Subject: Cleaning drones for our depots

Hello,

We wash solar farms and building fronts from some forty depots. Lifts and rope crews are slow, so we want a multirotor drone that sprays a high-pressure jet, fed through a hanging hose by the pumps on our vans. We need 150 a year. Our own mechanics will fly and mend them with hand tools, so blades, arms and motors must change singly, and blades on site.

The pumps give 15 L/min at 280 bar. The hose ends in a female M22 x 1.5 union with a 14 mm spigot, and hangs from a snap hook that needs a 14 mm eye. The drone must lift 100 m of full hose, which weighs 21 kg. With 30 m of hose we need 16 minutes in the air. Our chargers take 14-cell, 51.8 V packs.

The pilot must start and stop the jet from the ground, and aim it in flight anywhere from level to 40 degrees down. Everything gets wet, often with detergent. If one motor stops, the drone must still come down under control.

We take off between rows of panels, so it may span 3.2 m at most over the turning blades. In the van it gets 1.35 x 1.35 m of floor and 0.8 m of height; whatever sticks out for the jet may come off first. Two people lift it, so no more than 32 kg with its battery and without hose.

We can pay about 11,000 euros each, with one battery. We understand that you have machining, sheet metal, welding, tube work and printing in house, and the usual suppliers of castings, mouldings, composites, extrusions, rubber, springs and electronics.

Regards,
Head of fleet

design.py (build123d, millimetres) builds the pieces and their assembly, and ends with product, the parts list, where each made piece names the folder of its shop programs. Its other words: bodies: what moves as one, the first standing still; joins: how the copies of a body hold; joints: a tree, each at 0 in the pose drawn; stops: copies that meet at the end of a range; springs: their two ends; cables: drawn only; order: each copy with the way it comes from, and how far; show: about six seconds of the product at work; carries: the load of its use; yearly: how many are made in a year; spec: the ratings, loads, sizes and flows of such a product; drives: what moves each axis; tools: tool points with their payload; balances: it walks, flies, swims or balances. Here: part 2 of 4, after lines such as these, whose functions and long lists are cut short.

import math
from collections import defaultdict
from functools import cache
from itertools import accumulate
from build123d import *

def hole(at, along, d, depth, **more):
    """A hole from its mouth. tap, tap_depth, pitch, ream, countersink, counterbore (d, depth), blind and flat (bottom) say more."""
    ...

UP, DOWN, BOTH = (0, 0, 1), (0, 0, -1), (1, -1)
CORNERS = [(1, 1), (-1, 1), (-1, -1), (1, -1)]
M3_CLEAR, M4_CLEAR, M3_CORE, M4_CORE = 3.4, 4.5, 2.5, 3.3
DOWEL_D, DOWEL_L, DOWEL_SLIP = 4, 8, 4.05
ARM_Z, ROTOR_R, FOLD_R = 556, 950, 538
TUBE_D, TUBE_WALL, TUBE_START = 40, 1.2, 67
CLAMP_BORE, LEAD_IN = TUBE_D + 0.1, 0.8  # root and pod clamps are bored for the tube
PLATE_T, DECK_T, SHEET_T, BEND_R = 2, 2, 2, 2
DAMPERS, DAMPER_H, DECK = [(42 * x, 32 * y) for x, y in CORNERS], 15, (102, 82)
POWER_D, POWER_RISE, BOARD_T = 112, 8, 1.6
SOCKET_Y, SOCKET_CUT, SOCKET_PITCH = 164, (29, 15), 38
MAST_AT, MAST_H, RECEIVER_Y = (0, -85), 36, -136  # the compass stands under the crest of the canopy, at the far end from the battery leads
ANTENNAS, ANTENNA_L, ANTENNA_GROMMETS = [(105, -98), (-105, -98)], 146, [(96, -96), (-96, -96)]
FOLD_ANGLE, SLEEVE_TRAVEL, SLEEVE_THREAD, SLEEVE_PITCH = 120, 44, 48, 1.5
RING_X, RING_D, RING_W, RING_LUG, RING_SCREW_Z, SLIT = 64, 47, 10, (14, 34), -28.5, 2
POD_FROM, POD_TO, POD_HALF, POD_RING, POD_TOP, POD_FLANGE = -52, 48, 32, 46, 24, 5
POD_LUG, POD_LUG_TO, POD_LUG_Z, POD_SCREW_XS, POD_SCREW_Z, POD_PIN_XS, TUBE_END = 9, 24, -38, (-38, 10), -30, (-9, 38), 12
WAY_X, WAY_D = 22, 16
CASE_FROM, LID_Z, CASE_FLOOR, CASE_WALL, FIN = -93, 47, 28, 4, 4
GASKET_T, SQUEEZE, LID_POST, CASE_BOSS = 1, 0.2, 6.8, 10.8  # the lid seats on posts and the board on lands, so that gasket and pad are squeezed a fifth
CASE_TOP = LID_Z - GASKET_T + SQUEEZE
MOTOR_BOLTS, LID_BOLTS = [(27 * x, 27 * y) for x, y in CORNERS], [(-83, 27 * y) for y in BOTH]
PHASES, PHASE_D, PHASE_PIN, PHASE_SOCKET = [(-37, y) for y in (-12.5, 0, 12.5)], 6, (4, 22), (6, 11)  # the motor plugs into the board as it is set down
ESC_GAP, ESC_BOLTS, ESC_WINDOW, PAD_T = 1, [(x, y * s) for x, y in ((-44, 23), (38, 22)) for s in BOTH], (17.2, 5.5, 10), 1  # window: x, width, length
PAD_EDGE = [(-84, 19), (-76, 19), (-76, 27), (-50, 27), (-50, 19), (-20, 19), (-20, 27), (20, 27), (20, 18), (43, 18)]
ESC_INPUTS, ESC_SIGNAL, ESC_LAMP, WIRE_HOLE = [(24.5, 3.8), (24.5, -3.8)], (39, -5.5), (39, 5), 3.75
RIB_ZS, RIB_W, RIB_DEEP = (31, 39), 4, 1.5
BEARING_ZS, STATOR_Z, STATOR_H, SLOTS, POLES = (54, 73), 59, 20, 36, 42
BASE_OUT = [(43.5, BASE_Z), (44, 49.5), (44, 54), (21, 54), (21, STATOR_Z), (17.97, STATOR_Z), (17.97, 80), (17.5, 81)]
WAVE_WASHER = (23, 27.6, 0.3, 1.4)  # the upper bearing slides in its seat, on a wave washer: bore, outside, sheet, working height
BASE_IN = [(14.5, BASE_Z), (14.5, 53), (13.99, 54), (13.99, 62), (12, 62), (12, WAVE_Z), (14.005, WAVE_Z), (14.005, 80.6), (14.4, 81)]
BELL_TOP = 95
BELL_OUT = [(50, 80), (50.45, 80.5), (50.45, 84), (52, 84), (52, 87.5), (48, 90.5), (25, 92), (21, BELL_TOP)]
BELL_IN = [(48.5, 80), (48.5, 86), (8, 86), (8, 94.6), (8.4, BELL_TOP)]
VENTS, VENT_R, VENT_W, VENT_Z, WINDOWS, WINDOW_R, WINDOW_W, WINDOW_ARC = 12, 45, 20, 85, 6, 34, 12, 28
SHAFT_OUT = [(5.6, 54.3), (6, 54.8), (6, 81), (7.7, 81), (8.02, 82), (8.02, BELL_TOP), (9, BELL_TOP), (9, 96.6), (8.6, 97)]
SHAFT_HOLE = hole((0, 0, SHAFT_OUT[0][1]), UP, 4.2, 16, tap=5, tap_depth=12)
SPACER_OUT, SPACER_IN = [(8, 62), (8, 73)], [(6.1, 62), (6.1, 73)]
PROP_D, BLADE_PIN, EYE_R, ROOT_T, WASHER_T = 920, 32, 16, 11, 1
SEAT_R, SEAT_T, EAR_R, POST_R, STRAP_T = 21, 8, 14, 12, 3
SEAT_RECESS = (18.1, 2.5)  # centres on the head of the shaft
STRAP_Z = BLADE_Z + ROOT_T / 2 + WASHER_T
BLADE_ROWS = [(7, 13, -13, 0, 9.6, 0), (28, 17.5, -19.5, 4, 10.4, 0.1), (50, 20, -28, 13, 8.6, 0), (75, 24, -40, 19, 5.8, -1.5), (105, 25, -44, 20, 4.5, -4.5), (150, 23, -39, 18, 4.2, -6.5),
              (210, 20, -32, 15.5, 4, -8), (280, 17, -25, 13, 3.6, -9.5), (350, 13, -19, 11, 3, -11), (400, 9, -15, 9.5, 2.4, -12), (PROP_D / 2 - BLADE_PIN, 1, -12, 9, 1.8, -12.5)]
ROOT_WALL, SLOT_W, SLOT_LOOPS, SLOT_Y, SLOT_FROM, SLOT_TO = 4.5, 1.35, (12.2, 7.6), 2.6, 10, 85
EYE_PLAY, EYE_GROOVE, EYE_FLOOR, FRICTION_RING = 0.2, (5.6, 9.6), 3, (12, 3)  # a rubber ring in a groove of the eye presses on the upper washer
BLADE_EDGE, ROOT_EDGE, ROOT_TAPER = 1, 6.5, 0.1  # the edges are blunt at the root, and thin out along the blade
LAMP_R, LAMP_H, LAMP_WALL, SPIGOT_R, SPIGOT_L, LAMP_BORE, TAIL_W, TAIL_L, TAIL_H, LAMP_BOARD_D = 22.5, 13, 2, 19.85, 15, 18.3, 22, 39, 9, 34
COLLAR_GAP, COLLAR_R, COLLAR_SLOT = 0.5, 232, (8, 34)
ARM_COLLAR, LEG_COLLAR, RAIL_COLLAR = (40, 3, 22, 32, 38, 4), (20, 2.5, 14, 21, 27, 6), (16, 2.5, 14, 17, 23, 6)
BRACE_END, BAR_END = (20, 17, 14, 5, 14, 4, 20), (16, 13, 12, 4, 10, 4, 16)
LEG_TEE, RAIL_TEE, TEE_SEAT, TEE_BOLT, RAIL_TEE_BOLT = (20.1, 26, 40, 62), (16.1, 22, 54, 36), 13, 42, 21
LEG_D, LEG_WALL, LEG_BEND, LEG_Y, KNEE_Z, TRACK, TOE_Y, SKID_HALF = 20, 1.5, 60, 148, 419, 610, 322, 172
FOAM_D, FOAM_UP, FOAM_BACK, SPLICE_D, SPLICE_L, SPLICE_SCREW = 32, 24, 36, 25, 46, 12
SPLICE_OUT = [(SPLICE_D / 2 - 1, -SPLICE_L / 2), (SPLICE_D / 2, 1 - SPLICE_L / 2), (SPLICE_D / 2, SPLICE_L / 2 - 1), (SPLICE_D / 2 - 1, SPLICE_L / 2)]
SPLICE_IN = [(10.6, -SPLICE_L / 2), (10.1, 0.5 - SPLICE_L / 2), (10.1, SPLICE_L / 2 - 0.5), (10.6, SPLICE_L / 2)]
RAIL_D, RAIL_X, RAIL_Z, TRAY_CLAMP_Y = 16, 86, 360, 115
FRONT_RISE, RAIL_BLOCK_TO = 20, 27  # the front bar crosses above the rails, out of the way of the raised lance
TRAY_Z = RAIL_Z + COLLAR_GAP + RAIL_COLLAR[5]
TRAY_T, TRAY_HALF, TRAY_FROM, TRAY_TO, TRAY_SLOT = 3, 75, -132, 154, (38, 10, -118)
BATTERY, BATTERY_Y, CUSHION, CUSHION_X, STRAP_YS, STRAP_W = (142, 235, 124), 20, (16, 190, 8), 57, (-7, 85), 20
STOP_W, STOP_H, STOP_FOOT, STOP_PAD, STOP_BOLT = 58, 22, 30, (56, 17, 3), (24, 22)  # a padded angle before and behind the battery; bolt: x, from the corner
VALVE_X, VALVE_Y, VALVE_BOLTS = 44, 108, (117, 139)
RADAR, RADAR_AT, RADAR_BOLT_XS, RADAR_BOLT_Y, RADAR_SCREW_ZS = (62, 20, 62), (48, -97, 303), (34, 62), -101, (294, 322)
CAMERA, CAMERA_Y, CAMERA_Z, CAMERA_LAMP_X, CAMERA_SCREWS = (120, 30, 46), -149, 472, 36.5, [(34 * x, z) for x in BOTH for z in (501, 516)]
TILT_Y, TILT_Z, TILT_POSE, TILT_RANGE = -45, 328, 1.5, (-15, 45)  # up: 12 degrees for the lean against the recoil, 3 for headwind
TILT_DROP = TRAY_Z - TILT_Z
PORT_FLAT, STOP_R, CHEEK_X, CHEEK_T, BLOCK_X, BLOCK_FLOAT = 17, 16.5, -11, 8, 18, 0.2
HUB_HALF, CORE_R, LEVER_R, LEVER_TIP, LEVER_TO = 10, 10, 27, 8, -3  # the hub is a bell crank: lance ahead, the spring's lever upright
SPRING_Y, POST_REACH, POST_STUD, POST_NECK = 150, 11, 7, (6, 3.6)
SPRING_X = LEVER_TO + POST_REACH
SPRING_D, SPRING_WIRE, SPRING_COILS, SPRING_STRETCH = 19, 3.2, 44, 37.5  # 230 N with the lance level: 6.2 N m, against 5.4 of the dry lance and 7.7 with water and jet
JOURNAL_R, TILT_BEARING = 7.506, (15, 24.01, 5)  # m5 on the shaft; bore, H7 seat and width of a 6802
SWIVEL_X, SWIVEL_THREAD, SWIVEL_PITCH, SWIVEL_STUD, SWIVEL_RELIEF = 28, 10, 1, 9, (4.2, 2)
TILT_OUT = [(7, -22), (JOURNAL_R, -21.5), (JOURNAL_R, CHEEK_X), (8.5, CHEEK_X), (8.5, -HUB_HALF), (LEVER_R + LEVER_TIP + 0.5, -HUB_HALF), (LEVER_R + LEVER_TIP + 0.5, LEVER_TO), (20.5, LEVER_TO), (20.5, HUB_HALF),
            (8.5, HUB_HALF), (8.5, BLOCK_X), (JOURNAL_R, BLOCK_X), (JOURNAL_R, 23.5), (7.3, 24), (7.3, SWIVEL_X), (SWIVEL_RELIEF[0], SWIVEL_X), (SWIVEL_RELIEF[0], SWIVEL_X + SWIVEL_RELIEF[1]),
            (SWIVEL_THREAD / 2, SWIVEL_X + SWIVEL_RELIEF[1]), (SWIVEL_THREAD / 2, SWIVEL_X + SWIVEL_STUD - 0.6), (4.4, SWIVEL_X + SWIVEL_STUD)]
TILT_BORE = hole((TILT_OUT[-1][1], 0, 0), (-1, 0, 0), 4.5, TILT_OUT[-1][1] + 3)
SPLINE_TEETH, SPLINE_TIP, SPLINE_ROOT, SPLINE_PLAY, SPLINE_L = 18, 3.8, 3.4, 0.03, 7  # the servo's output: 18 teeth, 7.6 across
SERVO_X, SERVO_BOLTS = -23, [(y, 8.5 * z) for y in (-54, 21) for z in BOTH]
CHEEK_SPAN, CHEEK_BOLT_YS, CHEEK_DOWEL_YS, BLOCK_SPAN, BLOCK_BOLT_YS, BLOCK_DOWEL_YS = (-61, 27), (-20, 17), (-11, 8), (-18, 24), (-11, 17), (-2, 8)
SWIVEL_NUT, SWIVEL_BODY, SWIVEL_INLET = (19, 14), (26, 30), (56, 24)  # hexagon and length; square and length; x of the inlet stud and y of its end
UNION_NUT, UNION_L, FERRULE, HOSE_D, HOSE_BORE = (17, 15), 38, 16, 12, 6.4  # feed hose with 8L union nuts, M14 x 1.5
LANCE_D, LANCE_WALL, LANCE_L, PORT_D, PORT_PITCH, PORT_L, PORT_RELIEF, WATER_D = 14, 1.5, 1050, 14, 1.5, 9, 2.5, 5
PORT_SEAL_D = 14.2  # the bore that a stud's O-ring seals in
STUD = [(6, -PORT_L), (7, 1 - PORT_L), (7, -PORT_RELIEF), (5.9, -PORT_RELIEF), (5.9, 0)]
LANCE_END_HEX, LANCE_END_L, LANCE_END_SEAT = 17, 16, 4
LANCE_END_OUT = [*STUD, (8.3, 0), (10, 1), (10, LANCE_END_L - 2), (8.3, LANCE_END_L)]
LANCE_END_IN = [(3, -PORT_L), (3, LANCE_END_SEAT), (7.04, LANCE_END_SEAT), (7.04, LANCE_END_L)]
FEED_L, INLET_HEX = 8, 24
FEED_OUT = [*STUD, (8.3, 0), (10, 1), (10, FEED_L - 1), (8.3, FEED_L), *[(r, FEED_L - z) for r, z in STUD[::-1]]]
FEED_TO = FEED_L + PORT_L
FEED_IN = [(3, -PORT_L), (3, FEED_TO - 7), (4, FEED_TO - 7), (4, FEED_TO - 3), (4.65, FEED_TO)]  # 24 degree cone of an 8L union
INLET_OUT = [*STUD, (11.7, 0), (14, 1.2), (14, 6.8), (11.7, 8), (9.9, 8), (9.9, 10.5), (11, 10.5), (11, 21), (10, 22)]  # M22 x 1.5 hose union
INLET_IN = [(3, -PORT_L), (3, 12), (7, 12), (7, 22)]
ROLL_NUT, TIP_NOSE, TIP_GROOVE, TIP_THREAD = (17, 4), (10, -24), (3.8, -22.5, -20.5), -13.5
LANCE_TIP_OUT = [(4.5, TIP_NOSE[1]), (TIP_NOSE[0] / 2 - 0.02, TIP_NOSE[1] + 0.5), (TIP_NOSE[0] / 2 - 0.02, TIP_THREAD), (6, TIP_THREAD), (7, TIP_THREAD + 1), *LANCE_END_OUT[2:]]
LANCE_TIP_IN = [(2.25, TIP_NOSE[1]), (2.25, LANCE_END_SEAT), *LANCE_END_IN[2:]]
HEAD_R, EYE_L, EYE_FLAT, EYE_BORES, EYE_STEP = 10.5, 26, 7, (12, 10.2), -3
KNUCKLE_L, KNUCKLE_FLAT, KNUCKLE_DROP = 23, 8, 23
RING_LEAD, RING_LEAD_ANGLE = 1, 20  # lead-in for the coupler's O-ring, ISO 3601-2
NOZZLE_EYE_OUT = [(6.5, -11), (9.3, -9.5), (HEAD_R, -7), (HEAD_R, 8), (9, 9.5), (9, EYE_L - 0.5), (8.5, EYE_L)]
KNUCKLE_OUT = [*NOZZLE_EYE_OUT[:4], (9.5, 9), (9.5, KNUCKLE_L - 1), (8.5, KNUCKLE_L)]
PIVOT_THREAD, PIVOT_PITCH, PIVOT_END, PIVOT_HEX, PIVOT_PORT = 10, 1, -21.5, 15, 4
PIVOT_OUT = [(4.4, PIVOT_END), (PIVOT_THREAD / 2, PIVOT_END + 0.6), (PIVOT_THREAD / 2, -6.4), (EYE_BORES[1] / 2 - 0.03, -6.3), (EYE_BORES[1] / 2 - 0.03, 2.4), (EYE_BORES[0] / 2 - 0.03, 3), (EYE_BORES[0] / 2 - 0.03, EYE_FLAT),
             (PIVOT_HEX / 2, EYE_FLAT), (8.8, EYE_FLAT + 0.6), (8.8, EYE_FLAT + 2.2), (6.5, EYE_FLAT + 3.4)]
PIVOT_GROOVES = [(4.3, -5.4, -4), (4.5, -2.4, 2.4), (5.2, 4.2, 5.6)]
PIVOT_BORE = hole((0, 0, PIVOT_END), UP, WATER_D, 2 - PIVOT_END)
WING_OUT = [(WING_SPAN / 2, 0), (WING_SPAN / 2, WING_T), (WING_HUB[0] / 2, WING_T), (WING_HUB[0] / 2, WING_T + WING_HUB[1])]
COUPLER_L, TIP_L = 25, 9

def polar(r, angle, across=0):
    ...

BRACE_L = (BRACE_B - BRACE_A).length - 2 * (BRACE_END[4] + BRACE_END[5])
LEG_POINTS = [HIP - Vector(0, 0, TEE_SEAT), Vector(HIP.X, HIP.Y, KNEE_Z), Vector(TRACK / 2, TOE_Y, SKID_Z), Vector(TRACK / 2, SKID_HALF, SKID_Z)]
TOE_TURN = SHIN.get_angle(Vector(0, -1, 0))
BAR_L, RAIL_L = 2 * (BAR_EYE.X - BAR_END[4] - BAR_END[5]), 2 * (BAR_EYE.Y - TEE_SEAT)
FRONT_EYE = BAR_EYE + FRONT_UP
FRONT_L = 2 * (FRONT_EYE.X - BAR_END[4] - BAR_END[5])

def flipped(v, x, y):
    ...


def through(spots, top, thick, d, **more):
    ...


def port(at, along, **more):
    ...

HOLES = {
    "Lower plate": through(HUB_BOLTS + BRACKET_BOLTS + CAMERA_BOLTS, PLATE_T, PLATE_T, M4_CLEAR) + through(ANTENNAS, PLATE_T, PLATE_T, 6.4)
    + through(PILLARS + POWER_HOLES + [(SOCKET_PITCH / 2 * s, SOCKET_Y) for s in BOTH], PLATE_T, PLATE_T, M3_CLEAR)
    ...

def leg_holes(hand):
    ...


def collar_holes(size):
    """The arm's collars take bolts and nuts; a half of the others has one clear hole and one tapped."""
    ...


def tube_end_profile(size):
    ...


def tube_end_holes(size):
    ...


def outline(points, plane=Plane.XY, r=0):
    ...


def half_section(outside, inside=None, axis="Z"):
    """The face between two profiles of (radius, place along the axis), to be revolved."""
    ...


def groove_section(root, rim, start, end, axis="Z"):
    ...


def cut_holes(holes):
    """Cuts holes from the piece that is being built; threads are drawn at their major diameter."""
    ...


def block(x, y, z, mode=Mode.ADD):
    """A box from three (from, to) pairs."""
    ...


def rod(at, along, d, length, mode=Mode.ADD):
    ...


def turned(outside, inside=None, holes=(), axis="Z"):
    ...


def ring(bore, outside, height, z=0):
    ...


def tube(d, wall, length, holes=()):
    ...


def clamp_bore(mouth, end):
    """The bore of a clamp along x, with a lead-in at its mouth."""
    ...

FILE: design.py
def make_stop_ring():
    with BuildPart() as part:
        with BuildSketch(Plane.YZ) as face:
            Circle(RING_D / 2)
            Rectangle(*RING_LUG, align=(Align.CENTER, Align.MAX))
            fillet(face.vertices().filter_by_position(Axis.Y, -30, -10), 3.5)
            fillet(face.vertices().group_by(Axis.Y)[0], 1.5)
            Circle(TUBE_D / 2, mode=Mode.SUBTRACT)
            Rectangle(SLIT, 40, align=(Align.CENTER, Align.MAX), mode=Mode.SUBTRACT)
        extrude(amount=RING_W)
        cut_holes(HOLES["Stop ring"])
    return part.part


def collar_half(size, slot=None):
    bore, wall, width, _, reach, ear = size
    with BuildPart() as part:
        with BuildSketch(Plane.YZ) as face:
            Circle(bore / 2 + wall)
            Rectangle(2 * reach, 2 * (COLLAR_GAP + ear))
            fillet(face.vertices().filter_by_position(Axis.X, 1 - reach, reach - 1), 2.5 if bore < 30 else 3.5)
            Circle(bore / 2, mode=Mode.SUBTRACT)
            split(bisect_by=Plane(origin=(0, COLLAR_GAP, 0), z_dir=(0, 1, 0)))
        extrude(amount=width / 2, both=True)
        if slot:
            with BuildSketch():
                SlotOverall(slot[1], slot[0], rotation=90)
            extrude(amount=bore, mode=Mode.SUBTRACT)
        cut_holes(collar_holes(size))
    return part.part


def make_arm_collar():
    return collar_half(ARM_COLLAR, COLLAR_SLOT)


def make_leg_collar():
    return collar_half(LEG_COLLAR)


def make_rail_collar():
    return collar_half(RAIL_COLLAR)


# ================================================================ pods
def pod_section():
    with BuildSketch(Plane.YZ.offset(POD_FROM)) as face:
        Circle(POD_RING / 2)
        Rectangle(POD_RING, 10)  # flats for the side screws
        Rectangle(2 * POD_LUG, -POD_LUG_Z, align=(Align.CENTER, Align.MAX))
        with Locations((0, POD_TOP - POD_FLANGE / 2)):
            Rectangle(2 * POD_HALF, POD_FLANGE)
        fillet(face.vertices().filter_by(lambda v: abs(v.X) < 14 and 15 < abs(v.Y) < 22), 1.5)
        fillet(face.vertices().group_by(Axis.Y)[0], 3)
        fillet(face.vertices().filter_by(lambda v: abs(v.X) > POD_HALF - 0.1), 1)
        Circle(CLAMP_BORE / 2 - 0.4, mode=Mode.SUBTRACT)
    return face.sketch


def make_pod_clamp():
    with BuildPart() as part:
        extrude(pod_section(), POD_TO - POD_FROM, (1, 0, 0))
        revolve(clamp_bore(POD_FROM, POD_TO), Axis.X, mode=Mode.SUBTRACT)
        block((POD_FROM, POD_TO), (-SLIT / 2, SLIT / 2), (POD_LUG_Z, 0), Mode.SUBTRACT)
        block((POD_LUG_TO, POD_TO), (-15, 15), (POD_LUG_Z, -POD_RING / 2 - 1), Mode.SUBTRACT)
        cut_holes(HOLES["Pod clamp"])
    return part.part


def case_plan(start):
    return outline([(start, -POD_HALF), (POD_TO, -POD_HALF), (POD_TO, POD_HALF), (start, POD_HALF)], r=4)


def case_room(z=0, gap=0):
    """The pocket of the controller case, round the bosses of its screws."""
    with BuildSketch(Plane.XY.offset(z)) as face:
        with Locations(((CASE_FROM + FIN + POD_TO) / 2, 0)):
            Rectangle(POD_TO - CASE_FROM - FIN - 2 * (CASE_WALL + gap), 2 * (POD_HALF - CASE_WALL - gap))
        with Locations(*MOTOR_BOLTS, *LID_BOLTS):
            Circle(CASE_BOSS / 2 + gap, mode=Mode.SUBTRACT)
        fillet(face.vertices(), 3.5 - gap)
    return face.sketch


def pad_plan(grow=0.0, z=0):
    """The pad lies under all of the controller board but the lands of its screws."""
    with BuildSketch(Plane.XY.offset(z)) as face:
        add(outline([*[(x, -y) for x, y in PAD_EDGE], *PAD_EDGE[::-1]], r=3))
        if grow:
            offset(amount=grow)
    return face.sketch


def make_controller_case():
    with BuildPart() as part:
        extrude(case_plan(CASE_FROM).moved(Pos(0, 0, POD_TOP)), CASE_TOP - POD_TOP, UP)
        extrude(case_room(CASE_FLOOR), CASE_TOP - CASE_FLOOR, UP, mode=Mode.SUBTRACT)
        extrude(pad_plan(0.5, CASE_FLOOR), PAD_T - SQUEEZE, DOWN, mode=Mode.SUBTRACT)
        for x, y in MOTOR_BOLTS + LID_BOLTS:
            rod((x, y, CASE_TOP), UP, LID_POST, LID_Z - CASE_TOP)
        with BuildSketch(Plane.XY.offset(POD_TOP)):  # fins across the inboard end
            with Locations((CASE_FROM, 0)):
                with GridLocations(1, 10, 1, 5):
                    SlotOverall(2 * FIN, 7)
        extrude(amount=CASE_TOP - POD_TOP, mode=Mode.SUBTRACT)
        for s in BOTH:  # ribs along the sides
            with BuildSketch(Plane.XZ.offset(POD_HALF * s)):
                with Locations(*[(-28, z) for z in RIB_ZS]):
                    SlotOverall(96, RIB_W + 1)
            extrude(amount=RIB_DEEP, both=True, mode=Mode.SUBTRACT)
        cut_holes(HOLES["Controller case"])
    return part.part


def make_case_gasket():
    with BuildPart() as part:
        extrude(case_plan(CASE_FROM + FIN), GASKET_T, UP)
        extrude(case_room(), GASKET_T, UP, mode=Mode.SUBTRACT)
        cut_holes(through(MOTOR_BOLTS + LID_BOLTS, GASKET_T, GASKET_T, LID_POST + 0.2))
    return part.part


def make_case_lid():
    with BuildPart() as part:
        extrude(case_plan(CASE_FROM + FIN), SHEET_T, UP)
        for spots, d in ((MOTOR_BOLTS, M4_CLEAR), (LID_BOLTS, M3_CLEAR), (PHASES, PHASE_D)):
            cut_holes(through(spots, SHEET_T, SHEET_T, d))
    return part.part


def make_thermal_pad():
    with BuildPart() as part:
        extrude(pad_plan(), PAD_T, UP)
        rod((WAY_X, 0, 0), UP, WAY_D + 3, PAD_T, Mode.SUBTRACT)
    return part.part


def make_motor_base():
    return turned(BASE_OUT, BASE_IN, HOLES["Motor base"])


def bell_vents():
    with BuildSketch(Plane.XY.offset(VENT_Z)) as face:
        with PolarLocations(VENT_R + 7, VENTS):
            RectangleRounded(14, VENT_W, 3.5)
    return face.sketch


def bell_windows():
    with BuildSketch(Plane.XY.offset(VENT_Z)) as face:
        for k in range(WINDOWS):
            a = 360 * k / WINDOWS
            SlotArc(Edge.make_three_point_arc(*(polar(WINDOW_R, a + t * WINDOW_ARC / 2) for t in (-1, 0, 1))), WINDOW_W)
    return face.sketch


def make_motor_bell():
    with BuildPart() as part:
        revolve(half_section(BELL_OUT, BELL_IN), Axis.Z)
        extrude(bell_vents(), BELL_TOP - VENT_Z, UP, mode=Mode.SUBTRACT)
        extrude(bell_windows(), BELL_TOP - VENT_Z, UP, mode=Mode.SUBTRACT)
        cut_holes(HOLES["Motor bell"])
    return part.part


def make_motor_shaft():
    return turned(SHAFT_OUT, holes=[SHAFT_HOLE])


def make_bearing_spacer():
    return turned(SPACER_OUT, SPACER_IN)


def hub_plan(middle):
    with BuildSketch() as face:
        SlotCenterToCenter(2 * BLADE_PIN, 2 * EAR_R)
        if middle:
            Circle(middle)
            fillet(face.vertices().filter_by_position(Axis.X, -middle + 1, middle - 1), 6)
    return face.sketch


def make_propeller_seat():
    with BuildPart() as part:
        extrude(hub_plan(SEAT_R), SEAT_T, UP)
        rod((0, 0, SEAT_T), UP, 2 * POST_R, STRAP_Z - BELL_TOP - SEAT_T)
        rod((0, 0, 0), UP, *SEAT_RECESS, Mode.SUBTRACT)
        cut_holes(HOLES["Propeller seat"])
    return part.part


def make_propeller_strap():
    with BuildPart() as part:
        extrude(hub_plan(0), STRAP_T, UP)
        cut_holes(HOLES["Propeller strap"])
    return part.part


def blade_lines(row, hand):
    """Back, face and middle line of a station's aerofoil, from the leading to the trailing edge."""
    x, lead, trail, twist, thick, rise = row
    back, face, middle, edge = [], [], [], max(BLADE_EDGE, ROOT_EDGE - ROOT_TAPER * x)
    for t in (0, 0.04, 0.14, 0.3, 0.5, 0.75, 1):
        y = lead + (trail - lead) * t
        half = edge / 2 + (thick - edge) / 2 * 2.6 * math.sqrt(t) * (1 - t)
        z = rise + y * math.tan(math.radians(twist)) + 0.008 * min(twist, 15) * (lead - trail) * t * (1 - t)
        for line, lift in ((back, half), (face, -half), (middle, 0)):
            line.append(Vector(x, y * hand, z + lift))
    return back, face, middle


def aerofoil(row, hand):
    back, face, _ = blade_lines(row, hand)
    curve = lambda points: Edge.make_spline(points, parameters=list(range(len(points))))
    return Face(Wire([curve(back), Edge.make_line(back[-1], face[-1]), curve(face[::-1]), Edge.make_line(face[0], back[0])]))


@cache
def blade(hand):
    inner, outer = EYE_GROOVE
    with BuildPart() as part:
        loft([aerofoil(row, hand) for row in BLADE_ROWS])
        revolve(half_section([(EYE_R - 0.2, -ROOT_T / 2), (EYE_R, 0), (EYE_R - 0.2, ROOT_T / 2 - EYE_PLAY)]), Axis.Z)
        revolve(outline([(inner, ROOT_T / 2), (outer, ROOT_T / 2), (outer - 0.1, EYE_FLOOR), (inner + 0.1, EYE_FLOOR)], Plane.XZ), Axis.Z, mode=Mode.SUBTRACT)
        skin = part.part.moved(Pos(0, 0, -ROOT_WALL))
        with BuildPart(mode=Mode.SUBTRACT):
            with BuildSketch(Plane.XY.offset(-SLOT_FROM)):
                for r in SLOT_LOOPS:
                    for grow, mode in ((SLOT_W / 2, Mode.ADD), (-SLOT_W / 2, Mode.SUBTRACT)):
                        add(SlotCenterToCenter(2 * SLOT_TO, 2 * (r + grow), mode=Mode.PRIVATE).moved(Pos(SLOT_TO, 0)), mode=mode)
                with Locations([(SLOT_LOOPS[1] + SLOT_TO, SLOT_Y * s) for s in BOTH]):
                    SlotCenterToCenter(2 * SLOT_TO, SLOT_W)
                split(bisect_by=Plane.YZ.offset(SLOT_TO), keep=Keep.BOTTOM)
            extrude(amount=SLOT_FROM + 4, dir=UP, taper=0.6)
            add(skin, mode=Mode.INTERSECT)
        rod((0, 0, -ROOT_T / 2), UP, 8.2, ROOT_T, Mode.SUBTRACT)
    return part.part


def make_blade_ccw():
    return blade(1)


def make_blade_cw():
    return blade(-1)


def lamp_body(wall=0):
    """Dome and tail of the lamp cap; with wall, the room in them."""
    r, h = (LAMP_BORE, LAMP_H - wall) if wall else (LAMP_R, LAMP_H)
    with BuildPart() as part:
        with BuildSketch(Plane.XZ) as face:
            Polygon((0, 0), (r, 0), (r - 0.6, h), (0, h), align=None)
            fillet(face.vertices().group_by(Axis.Y)[-1].sort_by(Axis.X)[-1], 6 if wall else 10)
        revolve(axis=Axis.Z)
        with BuildPart() as tail:
            with BuildSketch():
                with Locations(((TAIL_L + 5 - wall) / 2, 0)):
                    RectangleRounded(TAIL_L - 5 - wall, TAIL_W - 2 * wall, 8 - wall)
            extrude(amount=TAIL_H - wall, taper=3)
            fillet(tail.edges().group_by(Axis.Z)[-1], 3.5 - wall)
            if wall:
                revolve(half_section([(r + wall, 0), (r + wall + 0.3, h)]), Axis.Z, mode=Mode.SUBTRACT)
    return part.part


def lamp_shell():
    with BuildPart() as room:
        add(lamp_body(LAMP_WALL))
        with BuildSketch(Plane.XY.offset(1)):  # six ribs that the lamp board is bonded to
            with PolarLocations(LAMP_BORE - 1.7, 6):
                Rectangle(6.4, 1.2)
        extrude(amount=LAMP_H, taper=-1, mode=Mode.SUBTRACT)
    with BuildPart() as part:
        add(lamp_body())
        add(room.part, mode=Mode.SUBTRACT)
        revolve(half_section([(SPIGOT_R - 0.15, -SPIGOT_L), (SPIGOT_R, 0)], [(LAMP_BORE + 0.15, -SPIGOT_L), (LAMP_BORE, 0)]), Axis.Z)
    return part.part


def make_lamp_cap():
    with BuildPart() as part:
        add(lamp_shell())
        cut_holes(HOLES["Lamp cap"])
    return part.part


# ================================================================ braces and landing gear
def tube_end(size):
    _, _, tongue, thick, neck, _, _ = size
    with BuildPart() as part:
        revolve(half_section(tube_end_profile(size), axis="X"), Axis.X)
        for s in BOTH:
            block((-tongue, neck), (-tongue, tongue), (thick / 2 * s, tongue * s), Mode.SUBTRACT)
        cut_holes(tube_end_holes(size))
    return part.part


def make_brace_end():
    return tube_end(BRACE_END)


def make_bar_end():
    return tube_end(BAR_END)


def make_brace():
    return tube(LEG_D, LEG_WALL, BRACE_L, HOLES["Brace"])


def tee_body(size):
    _, d, run, branch = size
    with BuildPart() as part:
        revolve(half_section([(d / 2 - 0.6, -run / 2), (d / 2, 1 - run / 2), (d / 2, run / 2 - 1), (d / 2 - 0.6, run / 2)], axis="X"), Axis.X)
        revolve(half_section([(d / 2 - 0.2, 0), (d / 2 - 0.2, branch - 1), (d / 2 - 0.8, branch)], axis="Y"), Axis.Y)
    return part.part


def tee(size, holes):
    bore, _, run, branch = size
    with BuildPart() as part:
        add(tee_body(size))
        rod((-run / 2, 0, 0), (1, 0, 0), bore, run, Mode.SUBTRACT)
        revolve(half_section([(bore / 2 - 1.5, 0), (bore / 2 - 1.5, TEE_SEAT - 0.9), (bore / 2, TEE_SEAT), (bore / 2, branch)], axis="Y"), Axis.Y, mode=Mode.SUBTRACT)
        cut_holes(holes)
    return part.part


def make_leg_tee():
    return tee(LEG_TEE, HOLES["Leg tee"])


def make_rail_tee():
    return tee(RAIL_TEE, HOLES["Rail tee"])


def bent_tube(points, outside, inside, holes=()):
    """A tube along straights through the points, with a bend at each corner."""
    path, start = [], points[0]
    for a, corner, b in zip(points, points[1:], points[2:]):
        back, on = (a - corner).normalized(), (b - corner).normalized()
        half = math.radians(back.get_angle(on) / 2)
        enter, leave = (corner + way * (LEG_BEND / math.tan(half)) for way in (back, on))
        path += [Edge.make_line(start, enter), Edge.make_three_point_arc(enter, corner + (back + on).normalized() * (LEG_BEND / math.sin(half) - LEG_BEND), leave)]
        start = leave
    with BuildPart() as part:
        with BuildSketch(Plane(origin=points[0], z_dir=points[1] - points[0])):
            Circle(outside / 2)
            Circle(inside / 2, mode=Mode.SUBTRACT)
        sweep(path=Wire([*path, Edge.make_line(start, points[-1])]))
        cut_holes(holes)
    return part.part


def leg(hand):
    return bent_tube([flipped(p, hand, 1) for p in LEG_POINTS], LEG_D, LEG_D - 2 * LEG_WALL, leg_holes(hand))


def make_leg_a():
    return leg(1)


def make_leg_b():
    return leg(-1)


def make_skid():
    return tube(LEG_D, LEG_WALL, 2 * SKID_HALF, HOLES["Skid"])


def make_splice():
    return turned(SPLICE_OUT, SPLICE_IN, HOLES["Splice"])


def make_corner_sleeve():
    tangent = LEG_BEND * math.tan(math.radians(TOE_TURN / 2))
    return bent_tube([Vector(*polar(tangent + FOAM_UP, 180 - TOE_TURN)), Vector(), Vector(tangent + FOAM_BACK, 0)], FOAM_D, LEG_D)


def make_cross_bar():
    return tube(RAIL_D, LEG_WALL, BAR_L, HOLES["Cross bar"])


def make_front_bar():
    return tube(RAIL_D, LEG_WALL, FRONT_L, HOLES["Front bar"])


def make_rail_block():
    """The front end of a rail sits in it, and the front bar crosses above."""
    bore, r, top = RAIL_TEE[0], RAIL_TEE[1] / 2, FRONT_RISE + RAIL_TEE[1] / 2
    with BuildPart() as part:
        extrude(outline([(-r, -r), (RAIL_BLOCK_TO, -r), (RAIL_BLOCK_TO, r), (r, r), (r, top), (-r, top)], Plane.YZ, 2), r, both=True)
        rod((-r, 0, FRONT_RISE), (1, 0, 0), bore, 2 * r, Mode.SUBTRACT)
        rod((0, RAIL_BLOCK_TO, 0), (0, -1, 0), bore, RAIL_BLOCK_TO - FRONT_EYE.Y + RAIL_L / 2, Mode.SUBTRACT)
        cut_holes(HOLES["Rail block"])
    return part.part


def make_rail():
    return tube(RAIL_D, LEG_WALL, RAIL_L)


# ================================================================ tray, tilt unit and lance
def make_tray():
    with BuildPart() as part:
        with BuildSketch() as face:
            with Locations((0, (TRAY_FROM + TRAY_TO) / 2)):
                Rectangle(2 * TRAY_HALF, TRAY_TO - TRAY_FROM)
            with Locations(*[((BATTERY[0] / 2 + 10) * s, 0) for s in BOTH]):  # waist, as wide as the battery, for its straps
                Rectangle(20, 2 * TRAY_CLAMP_Y - 24, mode=Mode.SUBTRACT)
            fillet(face.vertices().filter_by(lambda v: abs(abs(v.X) - BATTERY[0] / 2) < 0.1), 3)
            fillet(face.vertices().filter_by(lambda v: abs(v.Y) > TRAY_CLAMP_Y), 8)
            with Locations((SPRING_X, SPRING_Y)):  # ear of the spring's post
                RectangleRounded(40, 17, 4)
            with Locations((0, TRAY_SLOT[2])):
                RectangleRounded(*TRAY_SLOT[:2], 3, mode=Mode.SUBTRACT)
        extrude(amount=TRAY_T)
        cut_holes(HOLES["Tray"])
    return part.part


def foam_strip(size):
    with BuildPart() as part:
        with BuildSketch():
            RectangleRounded(*size[:2], 4)
        extrude(amount=size[2])
    return part.part


def make_battery_cushion():
    return foam_strip(CUSHION)


def make_stop_pad():
    return foam_strip(STOP_PAD)


def crank_section(lever, x=0):
    """The hub seen along the tilt axis: its core, the boss of the lance's port and, if asked, the lever of the spring."""
    with BuildSketch(Plane.YZ.offset(x)) as face:
        Circle(CORE_R)
        Rectangle(PORT_FLAT, 2 * CORE_R, align=(Align.MAX, Align.CENTER))
        if lever:
            with Locations((0, LEVER_R / 2)):
                SlotCenterToCenter(LEVER_R, 2 * LEVER_TIP, rotation=90)
            fillet(face.vertices().filter_by(lambda v: abs(abs(v.X) - LEVER_TIP) < 0.01 and 0 < v.Y < CORE_R + 0.01), 6.5)
    return face.sketch


def spline_points(play=0.0):
    return [polar((SPLINE_ROOT if k % 2 else SPLINE_TIP + SPLINE_PLAY) - play, 180 * k / SPLINE_TEETH) for k in range(2 * SPLINE_TEETH)]


def make_tilt_shaft():
    with BuildPart() as part:
        revolve(half_section(TILT_OUT, axis="X"), Axis.X)
        block((-HUB_HALF, HUB_HALF), (-40, 40), (-40, 40), Mode.SUBTRACT)
        extrude(crank_section(False), HUB_HALF, both=True)
        extrude(crank_section(True, -HUB_HALF), HUB_HALF + LEVER_TO, (1, 0, 0))
        extrude(outline(spline_points(), Plane.YZ.offset(TILT_OUT[0][1])), SPLINE_L, (1, 0, 0), mode=Mode.SUBTRACT)
        cut_holes([TILT_BORE, *HOLES["Tilt shaft"]])
    return part.part


def bearing_seat(mouth, way, deep):
    r = TILT_BEARING[1] / 2
    return half_section([(r + 0.4, mouth), (r, mouth + 0.4 * way), (r, mouth + deep * way)], axis="X")


def make_tilt_cheek():
    front, rear = CHEEK_SPAN
    with BuildPart() as part:
        with BuildSketch(Plane.YZ.offset(CHEEK_X)) as face:
            with Locations((front, -17)):
                Rectangle(rear - front, TILT_DROP + 17, align=Align.MIN)
            fillet(face.vertices().group_by(Axis.Y)[0], 8)
            Circle(10.5, mode=Mode.SUBTRACT)
            low, high = TILT_RANGE  # the stop pin meets the ends of its slot a degree outside the servo's range
            SlotArc(Edge.make_three_point_arc(*(polar(STOP_R, 90 + a) for a in (low - 0.3, (low + high) / 2, high + 0.3))), 4.4, mode=Mode.SUBTRACT)
            with Locations((-33, 4)):
                RectangleRounded(24, 28, 6, mode=Mode.SUBTRACT)
        extrude(amount=-CHEEK_T)
        revolve(bearing_seat(CHEEK_X, -1, TILT_BEARING[2]), Axis.X, mode=Mode.SUBTRACT)
        cut_holes(HOLES["Tilt cheek"])
    return part.part


def make_swivel_block():
    front, rear = BLOCK_SPAN
    with BuildPart() as part:
        with BuildSketch(Plane.YZ.offset(BLOCK_X)) as face:
            with Locations((front, front)):
                Rectangle(rear - front, TILT_DROP - front, align=Align.MIN)
            fillet(face.vertices().group_by(Axis.Y)[0], 14)
            Circle(10.5, mode=Mode.SUBTRACT)
        extrude(amount=CHEEK_T)
        revolve(bearing_seat(BLOCK_X, 1, TILT_BEARING[2] + BLOCK_FLOAT), Axis.X, mode=Mode.SUBTRACT)
        cut_holes(HOLES["Swivel block"])
    return part.part


def make_balance_spring():
    return ring(SPRING_D - 2 * SPRING_WIRE, SPRING_D, SPRING_L)


def hexagon_fitting(flats, outside, inside):
    with BuildPart() as part:
        with BuildSketch():
            RegularPolygon(flats / 2, 6, major_radius=False)
        extrude(amount=60, both=True)
        revolve(half_section(outside, inside), Axis.Z, mode=Mode.INTERSECT)
    return part.part


def make_lance():
    return tube(LANCE_D, LANCE_WALL, LANCE_L)


def make_lance_end():
    return hexagon_fitting(LANCE_END_HEX, LANCE_END_OUT, LANCE_END_IN)


def make_lance_tip():
    with BuildPart() as part:
        add(hexagon_fitting(LANCE_END_HEX, LANCE_TIP_OUT, LANCE_TIP_IN))
        revolve(groove_section(TIP_GROOVE[0], TIP_NOSE[0] / 2, *TIP_GROOVE[1:]), Axis.Z, mode=Mode.SUBTRACT)
    return part.part

def make_feed_nipple():
    return hexagon_fitting(LANCE_END_HEX, FEED_OUT, FEED_IN)


def make_inlet_nipple():
    return hexagon_fitting(INLET_HEX, INLET_OUT, INLET_IN)


EYE_PORT = hole((0, EYE_L, 0), (0, -1, 0), 12.5, 12.5, tap=PORT_D, pitch=PORT_PITCH, tap_depth=9.5, flat=True)
EYE_SEAL_BORE = [(TIP_NOSE[0] / 2, EYE_L - 18.5), (TIP_NOSE[0] / 2, EYE_L - 13.3), (TIP_NOSE[0] / 2 + 0.4, EYE_L - EYE_PORT["depth"])]
EYE_PASSAGE = hole((0, EYE_L, 0), (0, -1, 0), PIVOT_PORT, EYE_L)


def make_nozzle_eye():
    wide, narrow = (d / 2 for d in EYE_BORES)
    with BuildPart() as part:
        revolve(half_section(NOZZLE_EYE_OUT, axis="Y"), Axis.Y)
        for s in BOTH:
            block((-12, 12), (-12, 9.5), (EYE_FLAT * s, 12 * s), Mode.SUBTRACT)
        revolve(half_section(EYE_SEAL_BORE, axis="Y"), Axis.Y, mode=Mode.SUBTRACT)
        revolve(half_section([(narrow, EYE_STEP - 0.4), (narrow + 0.4, EYE_STEP), (wide, EYE_STEP), (wide, EYE_FLAT)]), Axis.Z, mode=Mode.SUBTRACT)
        cut_holes([EYE_PORT, EYE_PASSAGE, *HOLES["Nozzle eye"]])
    return part.part


def make_nozzle_pivot():
    with BuildPart() as part:
        add(hexagon_fitting(PIVOT_HEX, PIVOT_OUT, None))
        for root, start, end in PIVOT_GROOVES:
            revolve(groove_section(root, EYE_BORES[0] / 2, start, end), Axis.Z, mode=Mode.SUBTRACT)
        cut_holes([PIVOT_BORE, *HOLES["Nozzle pivot"]])
    return part.part


KNUCKLE_BORES = [port((0, KNUCKLE_L, 0), (0, -1, 0)), hole((0, KNUCKLE_L, 0), (0, -1, 0), WATER_D, KNUCKLE_L)]
KNUCKLE_SEAL_BORE = [(PORT_SEAL_D / 2, KNUCKLE_L - PORT_RELIEF), (PORT_SEAL_D / 2, KNUCKLE_L - RING_LEAD), (PORT_SEAL_D / 2 + RING_LEAD * math.tan(math.radians(RING_LEAD_ANGLE)), KNUCKLE_L)]


def make_nozzle_knuckle():
    with BuildPart() as part:
        revolve(half_section(KNUCKLE_OUT, axis="Y"), Axis.Y)
        block((-12, 12), (-12, 9), (-12, -KNUCKLE_FLAT), Mode.SUBTRACT)
        revolve(half_section(KNUCKLE_SEAL_BORE, axis="Y"), Axis.Y, mode=Mode.SUBTRACT)
        cut_holes(KNUCKLE_BORES + HOLES["Nozzle knuckle"])
    return part.part


def wing_plan():
    return outline([(21, 0), (0, 8.5), (-21, 0), (0, -8.5)], r=3)


def make_wing_nut():
    with BuildPart() as part:
        revolve(half_section(WING_OUT, [(PIVOT_THREAD / 2, z) for _, z in WING_OUT[::3]]), Axis.Z)
        extrude(wing_plan(), 20, both=True, mode=Mode.INTERSECT)
    return part.part


# ================================================================ standard parts
HEADS = {"ISO4762": {3: (5.5, 3), 4: (7, 4)}, "ISO7380": {3: (5.7, 1.65), 4: (7.6, 2.2), 5: (9.5, 2.75)}}
NUTS = {3: (5.5, 2.4, 4), 4: (7, 3.2, 5)}


def key_socket(flats, top, depth):
    with BuildSketch(Plane.XY.offset(top - depth)) as face:
        RegularPolygon(flats / 2, 6, major_radius=False)
    return face.sketch


@cache
def make_screw(kind, d, length):
    across, high = HEADS[kind][d]
    r = across / 2
    head = [(r, 0), (r, 0.9 * high), (0.9 * r, high)] if kind == "ISO4762" else [(r, 0), (r, 0.15 * high), (0.9 * r, 0.4 * high), (0.7 * r, 0.75 * high), (0.42 * r, high)]
    with BuildPart() as part:
        revolve(half_section([(0.39 * d, -length), (d / 2, 0.12 * d - length), (d / 2, 0), *head]), Axis.Z)
        extrude(key_socket(d * (0.77 if kind == "ISO4762" else 0.63), high, 0.55 * high), high, UP, mode=Mode.SUBTRACT)
    return part.part


def hexagon(flats, height, bore, z=0):
    with BuildPart() as part:
        extrude(key_socket(flats, z, 0), height, UP)
        rod((0, 0, z), UP, bore, height, Mode.SUBTRACT)
    return part.part


def make_lock_nut(d):
    flats, steel, high = NUTS[d]
    with BuildPart() as part:
        add(hexagon(flats, steel, d))
        revolve(half_section([(0.47 * flats, steel), (0.4 * flats, high)], [(d / 2, steel), (d / 2, high)]), Axis.Z)
    return part.part


def make_o_ring(bore, cord):
    with BuildPart() as part:
        Torus((bore + cord) / 2, cord / 2)
    return part.part


def make_blind_rivet():
    """Drawn set, its head 0.3 under the socket's face."""
    return turned([(1.7, -6.2), (2.3, -4.7), (2.3, -3.8), (1.6, -3.2), (1.6, -1.8), (3.1, -0.3)], [(0.9, -6.2), (0.9, -0.3)])


def make_blade_screw():
    with BuildPart() as part:
        revolve(half_section([(2.4, -11), (3, -10.4), (3, 0), (3.98, 0), (3.98, 16), (6.5, 16), (6.5, 20.7), (5.7, 21.5)]), Axis.Z)
        extrude(key_socket(4, 21.5, 3.3), 4, UP, mode=Mode.SUBTRACT)
    return part.part


def make_stator_core():
    with BuildPart() as part:
        with BuildSketch(Plane.XY.offset(STATOR_Z)):
            Circle(48)
            Circle(46.5, mode=Mode.SUBTRACT)
            with PolarLocations(47.5, SLOTS, 180 / SLOTS):
                Rectangle(4, 1.8, mode=Mode.SUBTRACT)
            with PolarLocations(41.5, SLOTS):
                Rectangle(11.5, 3)
            Circle(36.5)
            for k in range(6):
                SlotArc(Edge.make_three_point_arc(*(polar(27, 60 * k + t) for t in (-14, 0, 14))), 10, mode=Mode.SUBTRACT)
            Circle(18, mode=Mode.SUBTRACT)
        extrude(amount=STATOR_H)
    return part.part


def make_stator_winding():
    with BuildPart() as part:
        with PolarLocations(0, SLOTS):
            with Locations((41.5, 0, STATOR_Z + STATOR_H / 2)):
                Box(9, 6, STATOR_H + 6)
                Box(9, 3, STATOR_H, mode=Mode.SUBTRACT)
        add(ring(73, 80, 1.5, STATOR_Z - 4))
    return part.part


def make_magnet_ring():
    with BuildPart() as part:
        add(ring(101, 104, 30, 54))
        with BuildSketch(Plane.XY.offset(STATOR_Z)):
            with PolarLocations(49.7, POLES):
                Rectangle(2.4, 6)
        extrude(amount=STATOR_H)
    return part.part


def casing(size, r, z=0):
    with BuildPart() as part:
        with BuildSketch(Plane.XY.offset(z)):
            RectangleRounded(*size[:2], r)
        extrude(amount=size[2])
        chamfer(part.edges().group_by(Axis.Z)[-1], min(r / 2, 1.5))
    return part.part


def make_damper():
    """A hollow silicone ball between two threaded inserts."""
    return turned([(4.5, 0), (4.5, 3), (6.5, 5), (7.5, 7.5), (6.5, 10), (4.5, 12), (4.5, DAMPER_H)], [(1.5, 0), (1.5, 4.5), (4.8, 5), (6.5, 7.5), (4.8, 10), (1.5, 10.5), (1.5, DAMPER_H)])


def make_mast():
    return turned([(10, 0), (10, 3), (4, 6), (4, MAST_H - 4), (15, MAST_H - 2), (15, MAST_H)], holes=[hole((0, 0, 0), UP, 4, 8)])


def make_dowel():
    return turned([(DOWEL_D / 2 - 0.4, 0), (DOWEL_D / 2, 0.4), (DOWEL_D / 2, DOWEL_L - 0.4), (DOWEL_D / 2 - 0.4, DOWEL_L)])


def make_wave_washer():
    bore, outside, sheet, high = WAVE_WASHER
    wave = lambda d: Edge.make_spline([(*polar(d / 2, a), (high - sheet) / 2 * (1 + polar(1, 3 * a)[0])) for a in range(0, 360, 10)], periodic=True)
    with BuildPart() as part:
        extrude(Face.make_surface_from_curves(wave(bore), wave(outside)), sheet, UP)
    return part.part


def make_phase_socket():
    """Its tail is soldered into the board."""
    d, high = PHASE_SOCKET
    return turned([(WIRE_HOLE / 2 - 0.05, 0.3 - BOARD_T), (WIRE_HOLE / 2 - 0.05, 0), (d / 2, 0), (d / 2, high)], holes=[hole((0, 0, high), DOWN, PHASE_PIN[0] - 0.02, high - 2, countersink=d - 1)])


def make_phase_pin():
    d, length = PHASE_PIN
    return turned([(d / 2 - 0.8, -length), (d / 2, 1 - length), (d / 2, 0)])


def make_grommet():
    """Pushed in from above: the lower lip is a cone."""
    return turned([(7.6, -2.5), (8.8, -0.6), (8.8, 0), (8, 0), (8, PLATE_T), (10, PLATE_T), (10, PLATE_T + 1), (9, PLATE_T + 2)], [(6, -2.5), (6, PLATE_T + 2)])


def make_cable_bush():
    return turned([(WAY_D / 2 + 0.15, -8), (WAY_D / 2 + 0.15, 0), (WAY_D / 2 + 1, 0), (WAY_D / 2 + 1, 1)], [(WAY_D / 2 - 0.8, -8), (WAY_D / 2 - 0.8, 1)])


def make_battery():
    with BuildPart() as part:
        with BuildSketch(Plane.XZ) as face:
            Rectangle(BATTERY[0], BATTERY[2], align=(Align.CENTER, Align.MIN))
            fillet(face.vertices(), 6)
        extrude(amount=BATTERY[1] / 2, both=True)
        fillet(part.faces().filter_by(Plane.XZ).edges(), 3)
    return part.part


def make_battery_strap():
    high = TRAY_T + CUSHION[2] + BATTERY[2]
    with BuildPart() as part:
        for grow, mode in ((1.5, Mode.ADD), (0, Mode.SUBTRACT)):
            with BuildSketch(Plane.XZ) as face:
                with Locations((0, high / 2)):
                    Rectangle(BATTERY[0] + 2 * grow, high + 2 * grow)
                fillet(face.vertices().group_by(Axis.Y)[-1], 6 + grow)
            extrude(amount=STRAP_W / 2, both=True, mode=mode)
        block((40, 52), (-STRAP_W / 2 - 3, STRAP_W / 2 + 3), (high, high + 4))  # buckle; the end folds back through it
        block((-60, 40), (-STRAP_W / 2, STRAP_W / 2), (high, high + 3))
    return part.part


def make_battery_socket():
    with BuildPart() as part:
        add(casing((SOCKET_CUT[0] - 1, SOCKET_CUT[1] - 1, 24), 3, -8))
        add(casing((SOCKET_PITCH + 9, 18, 4), 3))
        add(casing((24, 10, 14), 3, -8), mode=Mode.SUBTRACT)
        cut_holes(through([(SOCKET_PITCH / 2 * s, 0) for s in BOTH], 4, 4, 3))
    return part.part


def make_battery_plug():
    with BuildPart() as part:
        add(casing((24.05, 10.05, 14), 3, -8))
        add(casing((SOCKET_CUT[0] - 1, SOCKET_CUT[1] - 1, 24), 3, -32))
    return part.part


def make_safety_button():
    return turned([(5, -18), (5, -12), (6, -12), (6, 0), (7, 0), (7, 1), (6.5, 1.5), (4.5, 1.5), (4.5, 1.8)])


def make_antenna():
    return turned([(3, -10), (3, 0), (6, 0), (6, 22), (5, 26), (5, 34), (6, 36), (5, ANTENNA_L - 3), (3, ANTENNA_L)])


def make_spring_post():
    """The spring's hook lies in the groove."""
    neck, (low, high) = POST_NECK[0] / 2, (POST_REACH + POST_NECK[1] / 2 * s for s in (-1, 1))
    with BuildPart() as part:
        revolve(half_section([(3.3, -POST_STUD), (4, 0.7 - POST_STUD), (4, low), (neck, low), (neck, high), (5, high), (5, high + 2)]), Axis.Z)
        extrude(key_socket(11, 0, 0), 2, UP)
    return part.part


def make_camera():
    """Origin on its face, which looks toward -y."""
    wide, deep, high = CAMERA
    with BuildPart() as part:
        with BuildSketch(Plane.XZ) as face:
            Rectangle(wide, high)
            chamfer(face.vertices(), 10)
        extrude(amount=-deep)
        chamfer(part.faces().sort_by(Axis.Y)[0].edges(), 2)
        block((-40, 40), (0, 10), (high / 2 - 3, high / 2 + 27))
        for x in (CAMERA_LAMP_X, -CAMERA_LAMP_X):
            rod((x, -2, 2), (0, 1, 0), 26, 2)
            rod((x, -2, 2), (0, 1, 0), 20, 3, Mode.SUBTRACT)
        rod((0, -3, 2), (0, 1, 0), 20, 3)
        rod((0, -3, 2), (0, 1, 0), 12, 2, Mode.SUBTRACT)
        cut_holes([hole((x, 0, z - CAMERA_Z), (0, 1, 0), 3, 8) for x, z in CAMERA_SCREWS])
    return part.part


def make_camera_lamp():
    return turned([(10, 0), (10, 3), (7, 4.5), (3, 5)])


def make_radar():
    with BuildPart() as part:
        with BuildSketch(Plane.XZ):
            RectangleRounded(RADAR[0], RADAR[2], 5)
        extrude(amount=RADAR[1] / 2, both=True)
        fillet(part.faces().sort_by(Axis.Y)[0].edges(), 3)
        for x, z in CORNERS:  # heads of the cover's screws
            rod(((RADAR[0] / 2 - 6) * x, -RADAR[1] / 2, (RADAR[2] / 2 - 6) * z), (0, -1, 0), 4, 0.8)
        cut_holes([hole((0, RADAR[1] / 2, z - RADAR_AT[2]), (0, -1, 0), 3, 8) for z in RADAR_SCREW_ZS])
    return part.part


def servo_slice(start, end):
    with BuildSketch(Plane.YZ.offset(SERVO_X - start)) as face:
        with Locations((-16.5, 0)):
            RectangleRounded(65, 30, 3)
    with BuildPart() as part:
        extrude(face.sketch, end - start, (-1, 0, 0))
    return part.part


def make_servo_head():
    with BuildPart() as part:
        add(servo_slice(0, 12))
        block((SERVO_X - 6, SERVO_X - 9), (-59, 26), (-13, 13))
        rod((SERVO_X, 0, 0), (-1, 0, 0), 8.1, 8, Mode.SUBTRACT)
        rod((SERVO_X - 5.95, 0, 0), (-1, 0, 0), 12.1, 6.05, Mode.SUBTRACT)
        cut_holes([hole((SERVO_X - 6, y, z), (-1, 0, 0), M4_CLEAR, 3) for y, z in SERVO_BOLTS])
    return part.part


def make_servo_output():
    with BuildPart() as part:
        rod((SERVO_X - 11.95, 0, 0), (1, 0, 0), 12, 5.95)
        rod((SERVO_X - 6, 0, 0), (1, 0, 0), 8, 6)
        extrude(outline(spline_points(SPLINE_PLAY), Plane.YZ.offset(SERVO_X)), SPLINE_L, (1, 0, 0))
    return part.part


def make_swivel_rotor():
    """The turning part of the swivel, along z from its face; its stem runs in the body's own bearings and seals."""
    flats, high = SWIVEL_NUT
    with BuildPart() as part:
        extrude(key_socket(flats, 0, 0), high, UP)
        rod((0, 0, high), UP, 9.94, SWIVEL_INLET[0] - SWIVEL_X - high - 4)
        cut_holes([hole((0, 0, 0), UP, WATER_D, 30), hole((0, 0, 0), UP, SWIVEL_THREAD, SWIVEL_STUD + 2, counterbore=(10.8, SWIVEL_RELIEF[1]))])
    return part.part


def make_swivel_body():
    (side, length), (x, y), start = SWIVEL_BODY, SWIVEL_INLET, SWIVEL_X + SWIVEL_NUT[1] + 0.5
    with BuildPart() as part:
        with BuildSketch(Plane.YZ.offset(start)):
            RectangleRounded(side, side, 6)
        extrude(amount=length)
        rod((x, 0, 0), (0, 1, 0), PORT_D, y)
        cut_holes([hole((start, 0, 0), (1, 0, 0), 10, x - start - 3.9), hole((start, 0, 0), (1, 0, 0), WATER_D, x - start + 2), hole((x, y, 0), (0, -1, 0), WATER_D, y)])
    return part.part


HOSE_ENDS = [Vector(SWIVEL_INLET[0], TILT_Y + SWIVEL_INLET[1] - 8, TILT_Z), Vector(VALVE_X, VALVE_Y - FEED_TO + 6, TILT_Z)]


def make_feed_hose():
    """Union nut, ferrule and a slack S of hose, to the same again."""
    near, far = (end + Vector(0, UNION_L * s, 0) for end, s in zip(HOSE_ENDS, BOTH))
    bends = Wire([Edge.make_tangent_arc(end, (0, s, 0), (near + far) / 2) for end, s in zip((near, far), BOTH)])
    with BuildPart() as part:
        with BuildSketch(Plane(origin=near, z_dir=(0, 1, 0))):
            Circle(HOSE_D / 2)
            Circle(HOSE_BORE / 2, mode=Mode.SUBTRACT)
        sweep(path=bends)
        for end, s, thread_l in zip(HOSE_ENDS, BOTH, (8, 6)):
            with BuildSketch(Plane(origin=end, z_dir=(0, s, 0))):
                RegularPolygon(UNION_NUT[0] / 2, 6, major_radius=False)
            extrude(amount=UNION_NUT[1])
            rod(end, (0, s, 0), FERRULE, UNION_L)
            cut_holes([hole(end, (0, s, 0), PORT_D, thread_l), hole(end, (0, s, 0), WATER_D, UNION_L)])
    return part.part


VALVE_INLET = (VALVE_X, VALVE_Y + 22, TILT_Z - 20)


def make_valve():
    """An angle valve, drawn open: inlet below, outlet ahead, coil behind."""
    with BuildPart() as part:
        block((VALVE_X - 13, VALVE_X + 13), (VALVE_Y, VALVE_Y + 38), (VALVE_INLET[2], TILT_Z + 14))
        block((VALVE_X - 6, VALVE_X + 6), (VALVE_Y + 2, VALVE_Y + 38), (TILT_Z + 14, TRAY_Z))
        rod((VALVE_X, VALVE_Y + 38, TILT_Z), (0, 1, 0), 14, 58)
        rod((VALVE_X, VALVE_Y + 42, TILT_Z), (0, 1, 0), 38, 46)
        for at, along, depth in (((VALVE_X, VALVE_Y, TILT_Z), (0, 1, 0), 24), (VALVE_INLET, UP, 22)):
            cut_holes([hole(at, along, PORT_D, 10.5, counterbore=(14.2, PORT_RELIEF)), hole(at, along, WATER_D, depth)])
        cut_holes(through([(VALVE_X, y) for y in VALVE_BOLTS], TRAY_Z, 10, 4))
    return part.part


def make_coupler():
    """Quarter-inch quick coupler; the plug of the tip is 11.8 across."""
    return turned([*STUD, (9.5, 0), (9.5, 7), (8.5, 7), (8.5, 10), (11, 10), (11.5, 11), (11.5, 15), (10.5, 16), (10.5, 20), (11.5, 21), (11.5, 24), (10.5, COUPLER_L)],
                  [(2.5, -PORT_L), (2.5, 8), (5.9, 8), (5.9, COUPLER_L)])


def make_nozzle():
    return turned([(5.4, 8), (5.9, 8.5), (5.9, COUPLER_L), (5, COUPLER_L), (5, COUPLER_L + TIP_L - 0.5)], [(2.5, 8), (2.5, 28), (0.65, 31), (0.65, COUPLER_L + TIP_L - 0.5)])


def make_nozzle_collar():
    return turned([(11, COUPLER_L + 0.2), (12.5, COUPLER_L + 2), (12.5, COUPLER_L + TIP_L - 2), (11, COUPLER_L + TIP_L)], [(5, COUPLER_L + 0.2), (5, COUPLER_L + TIP_L)])


# ================================================================ where each copy stands, what holds it and when it goes in
# Screws are stainless; those that have no lock nut are set in medium threadlocker, which also seals their holes.
places, bodies = defaultdict(list), defaultdict(list, frame=[])
joins, joints, stops, drives, cables, order = [], [], [], [], [], []
FLIP = Rot(180, 0, 0)
ALONG_X = Rot(0, 90, 0)
UNLOCKED = 360 * SLEEVE_TRAVEL / SLEEVE_PITCH


def copy(piece, at=Location(), body="frame"):
    places[piece].append(at)
    bodies[body].append(f"{piece}-{len(places[piece])}")
    return bodies[body][-1]


def point(at, x=0, y=0, z=0):
    return [round(v, 3) for v in (at * Pos(x, y, z)).position]


def heading(at, x=0, y=0, z=0):
    return [round(v, 5) for v in ((at * Pos(x, y, z)).position - at.position).normalized()]


def put(names, way=None, travel=40, **more):
    step = {"put": [names] if isinstance(names, str) else list(names), **more}
    return {**step, "from": list(way), "travel": travel} if way is not None else step


def group(name, steps, way, travel):
    return [{"group": name, "steps": steps}, put("@" + name, way, travel)]


def fit(piece, spots, body="frame", travel=30):
    """Copies that go in along their own axis, such as screws and nuts."""
    return put([copy(piece, at, body) for at in spots], heading(spots[0], z=1), travel)


def join(first, others, how):
    joins.extend([first, other, how] for other in ([others] if isinstance(others, str) else others))


def bolted(screw, spots, grip, nut="Lock nut M4"):
    return [fit(screw, spots, travel=grip + 15), fit(nut, [at * Pos(0, 0, -grip) * FLIP for at in spots], travel=12)]


def at_height(spots, z, turn=Location()):
    return [Pos(x, y, z) * turn for x, y in spots]


def cable(d, colour, *points):
    cables.append({"d": d, "finish": f"{colour} rubber", "through": [[body, point(at, *p), heading(at, *way)] for body, at, p, way in points]})


def arm_frame(angle):
    return Pos(0, 0, ARM_Z) * Rot(0, 0, angle)
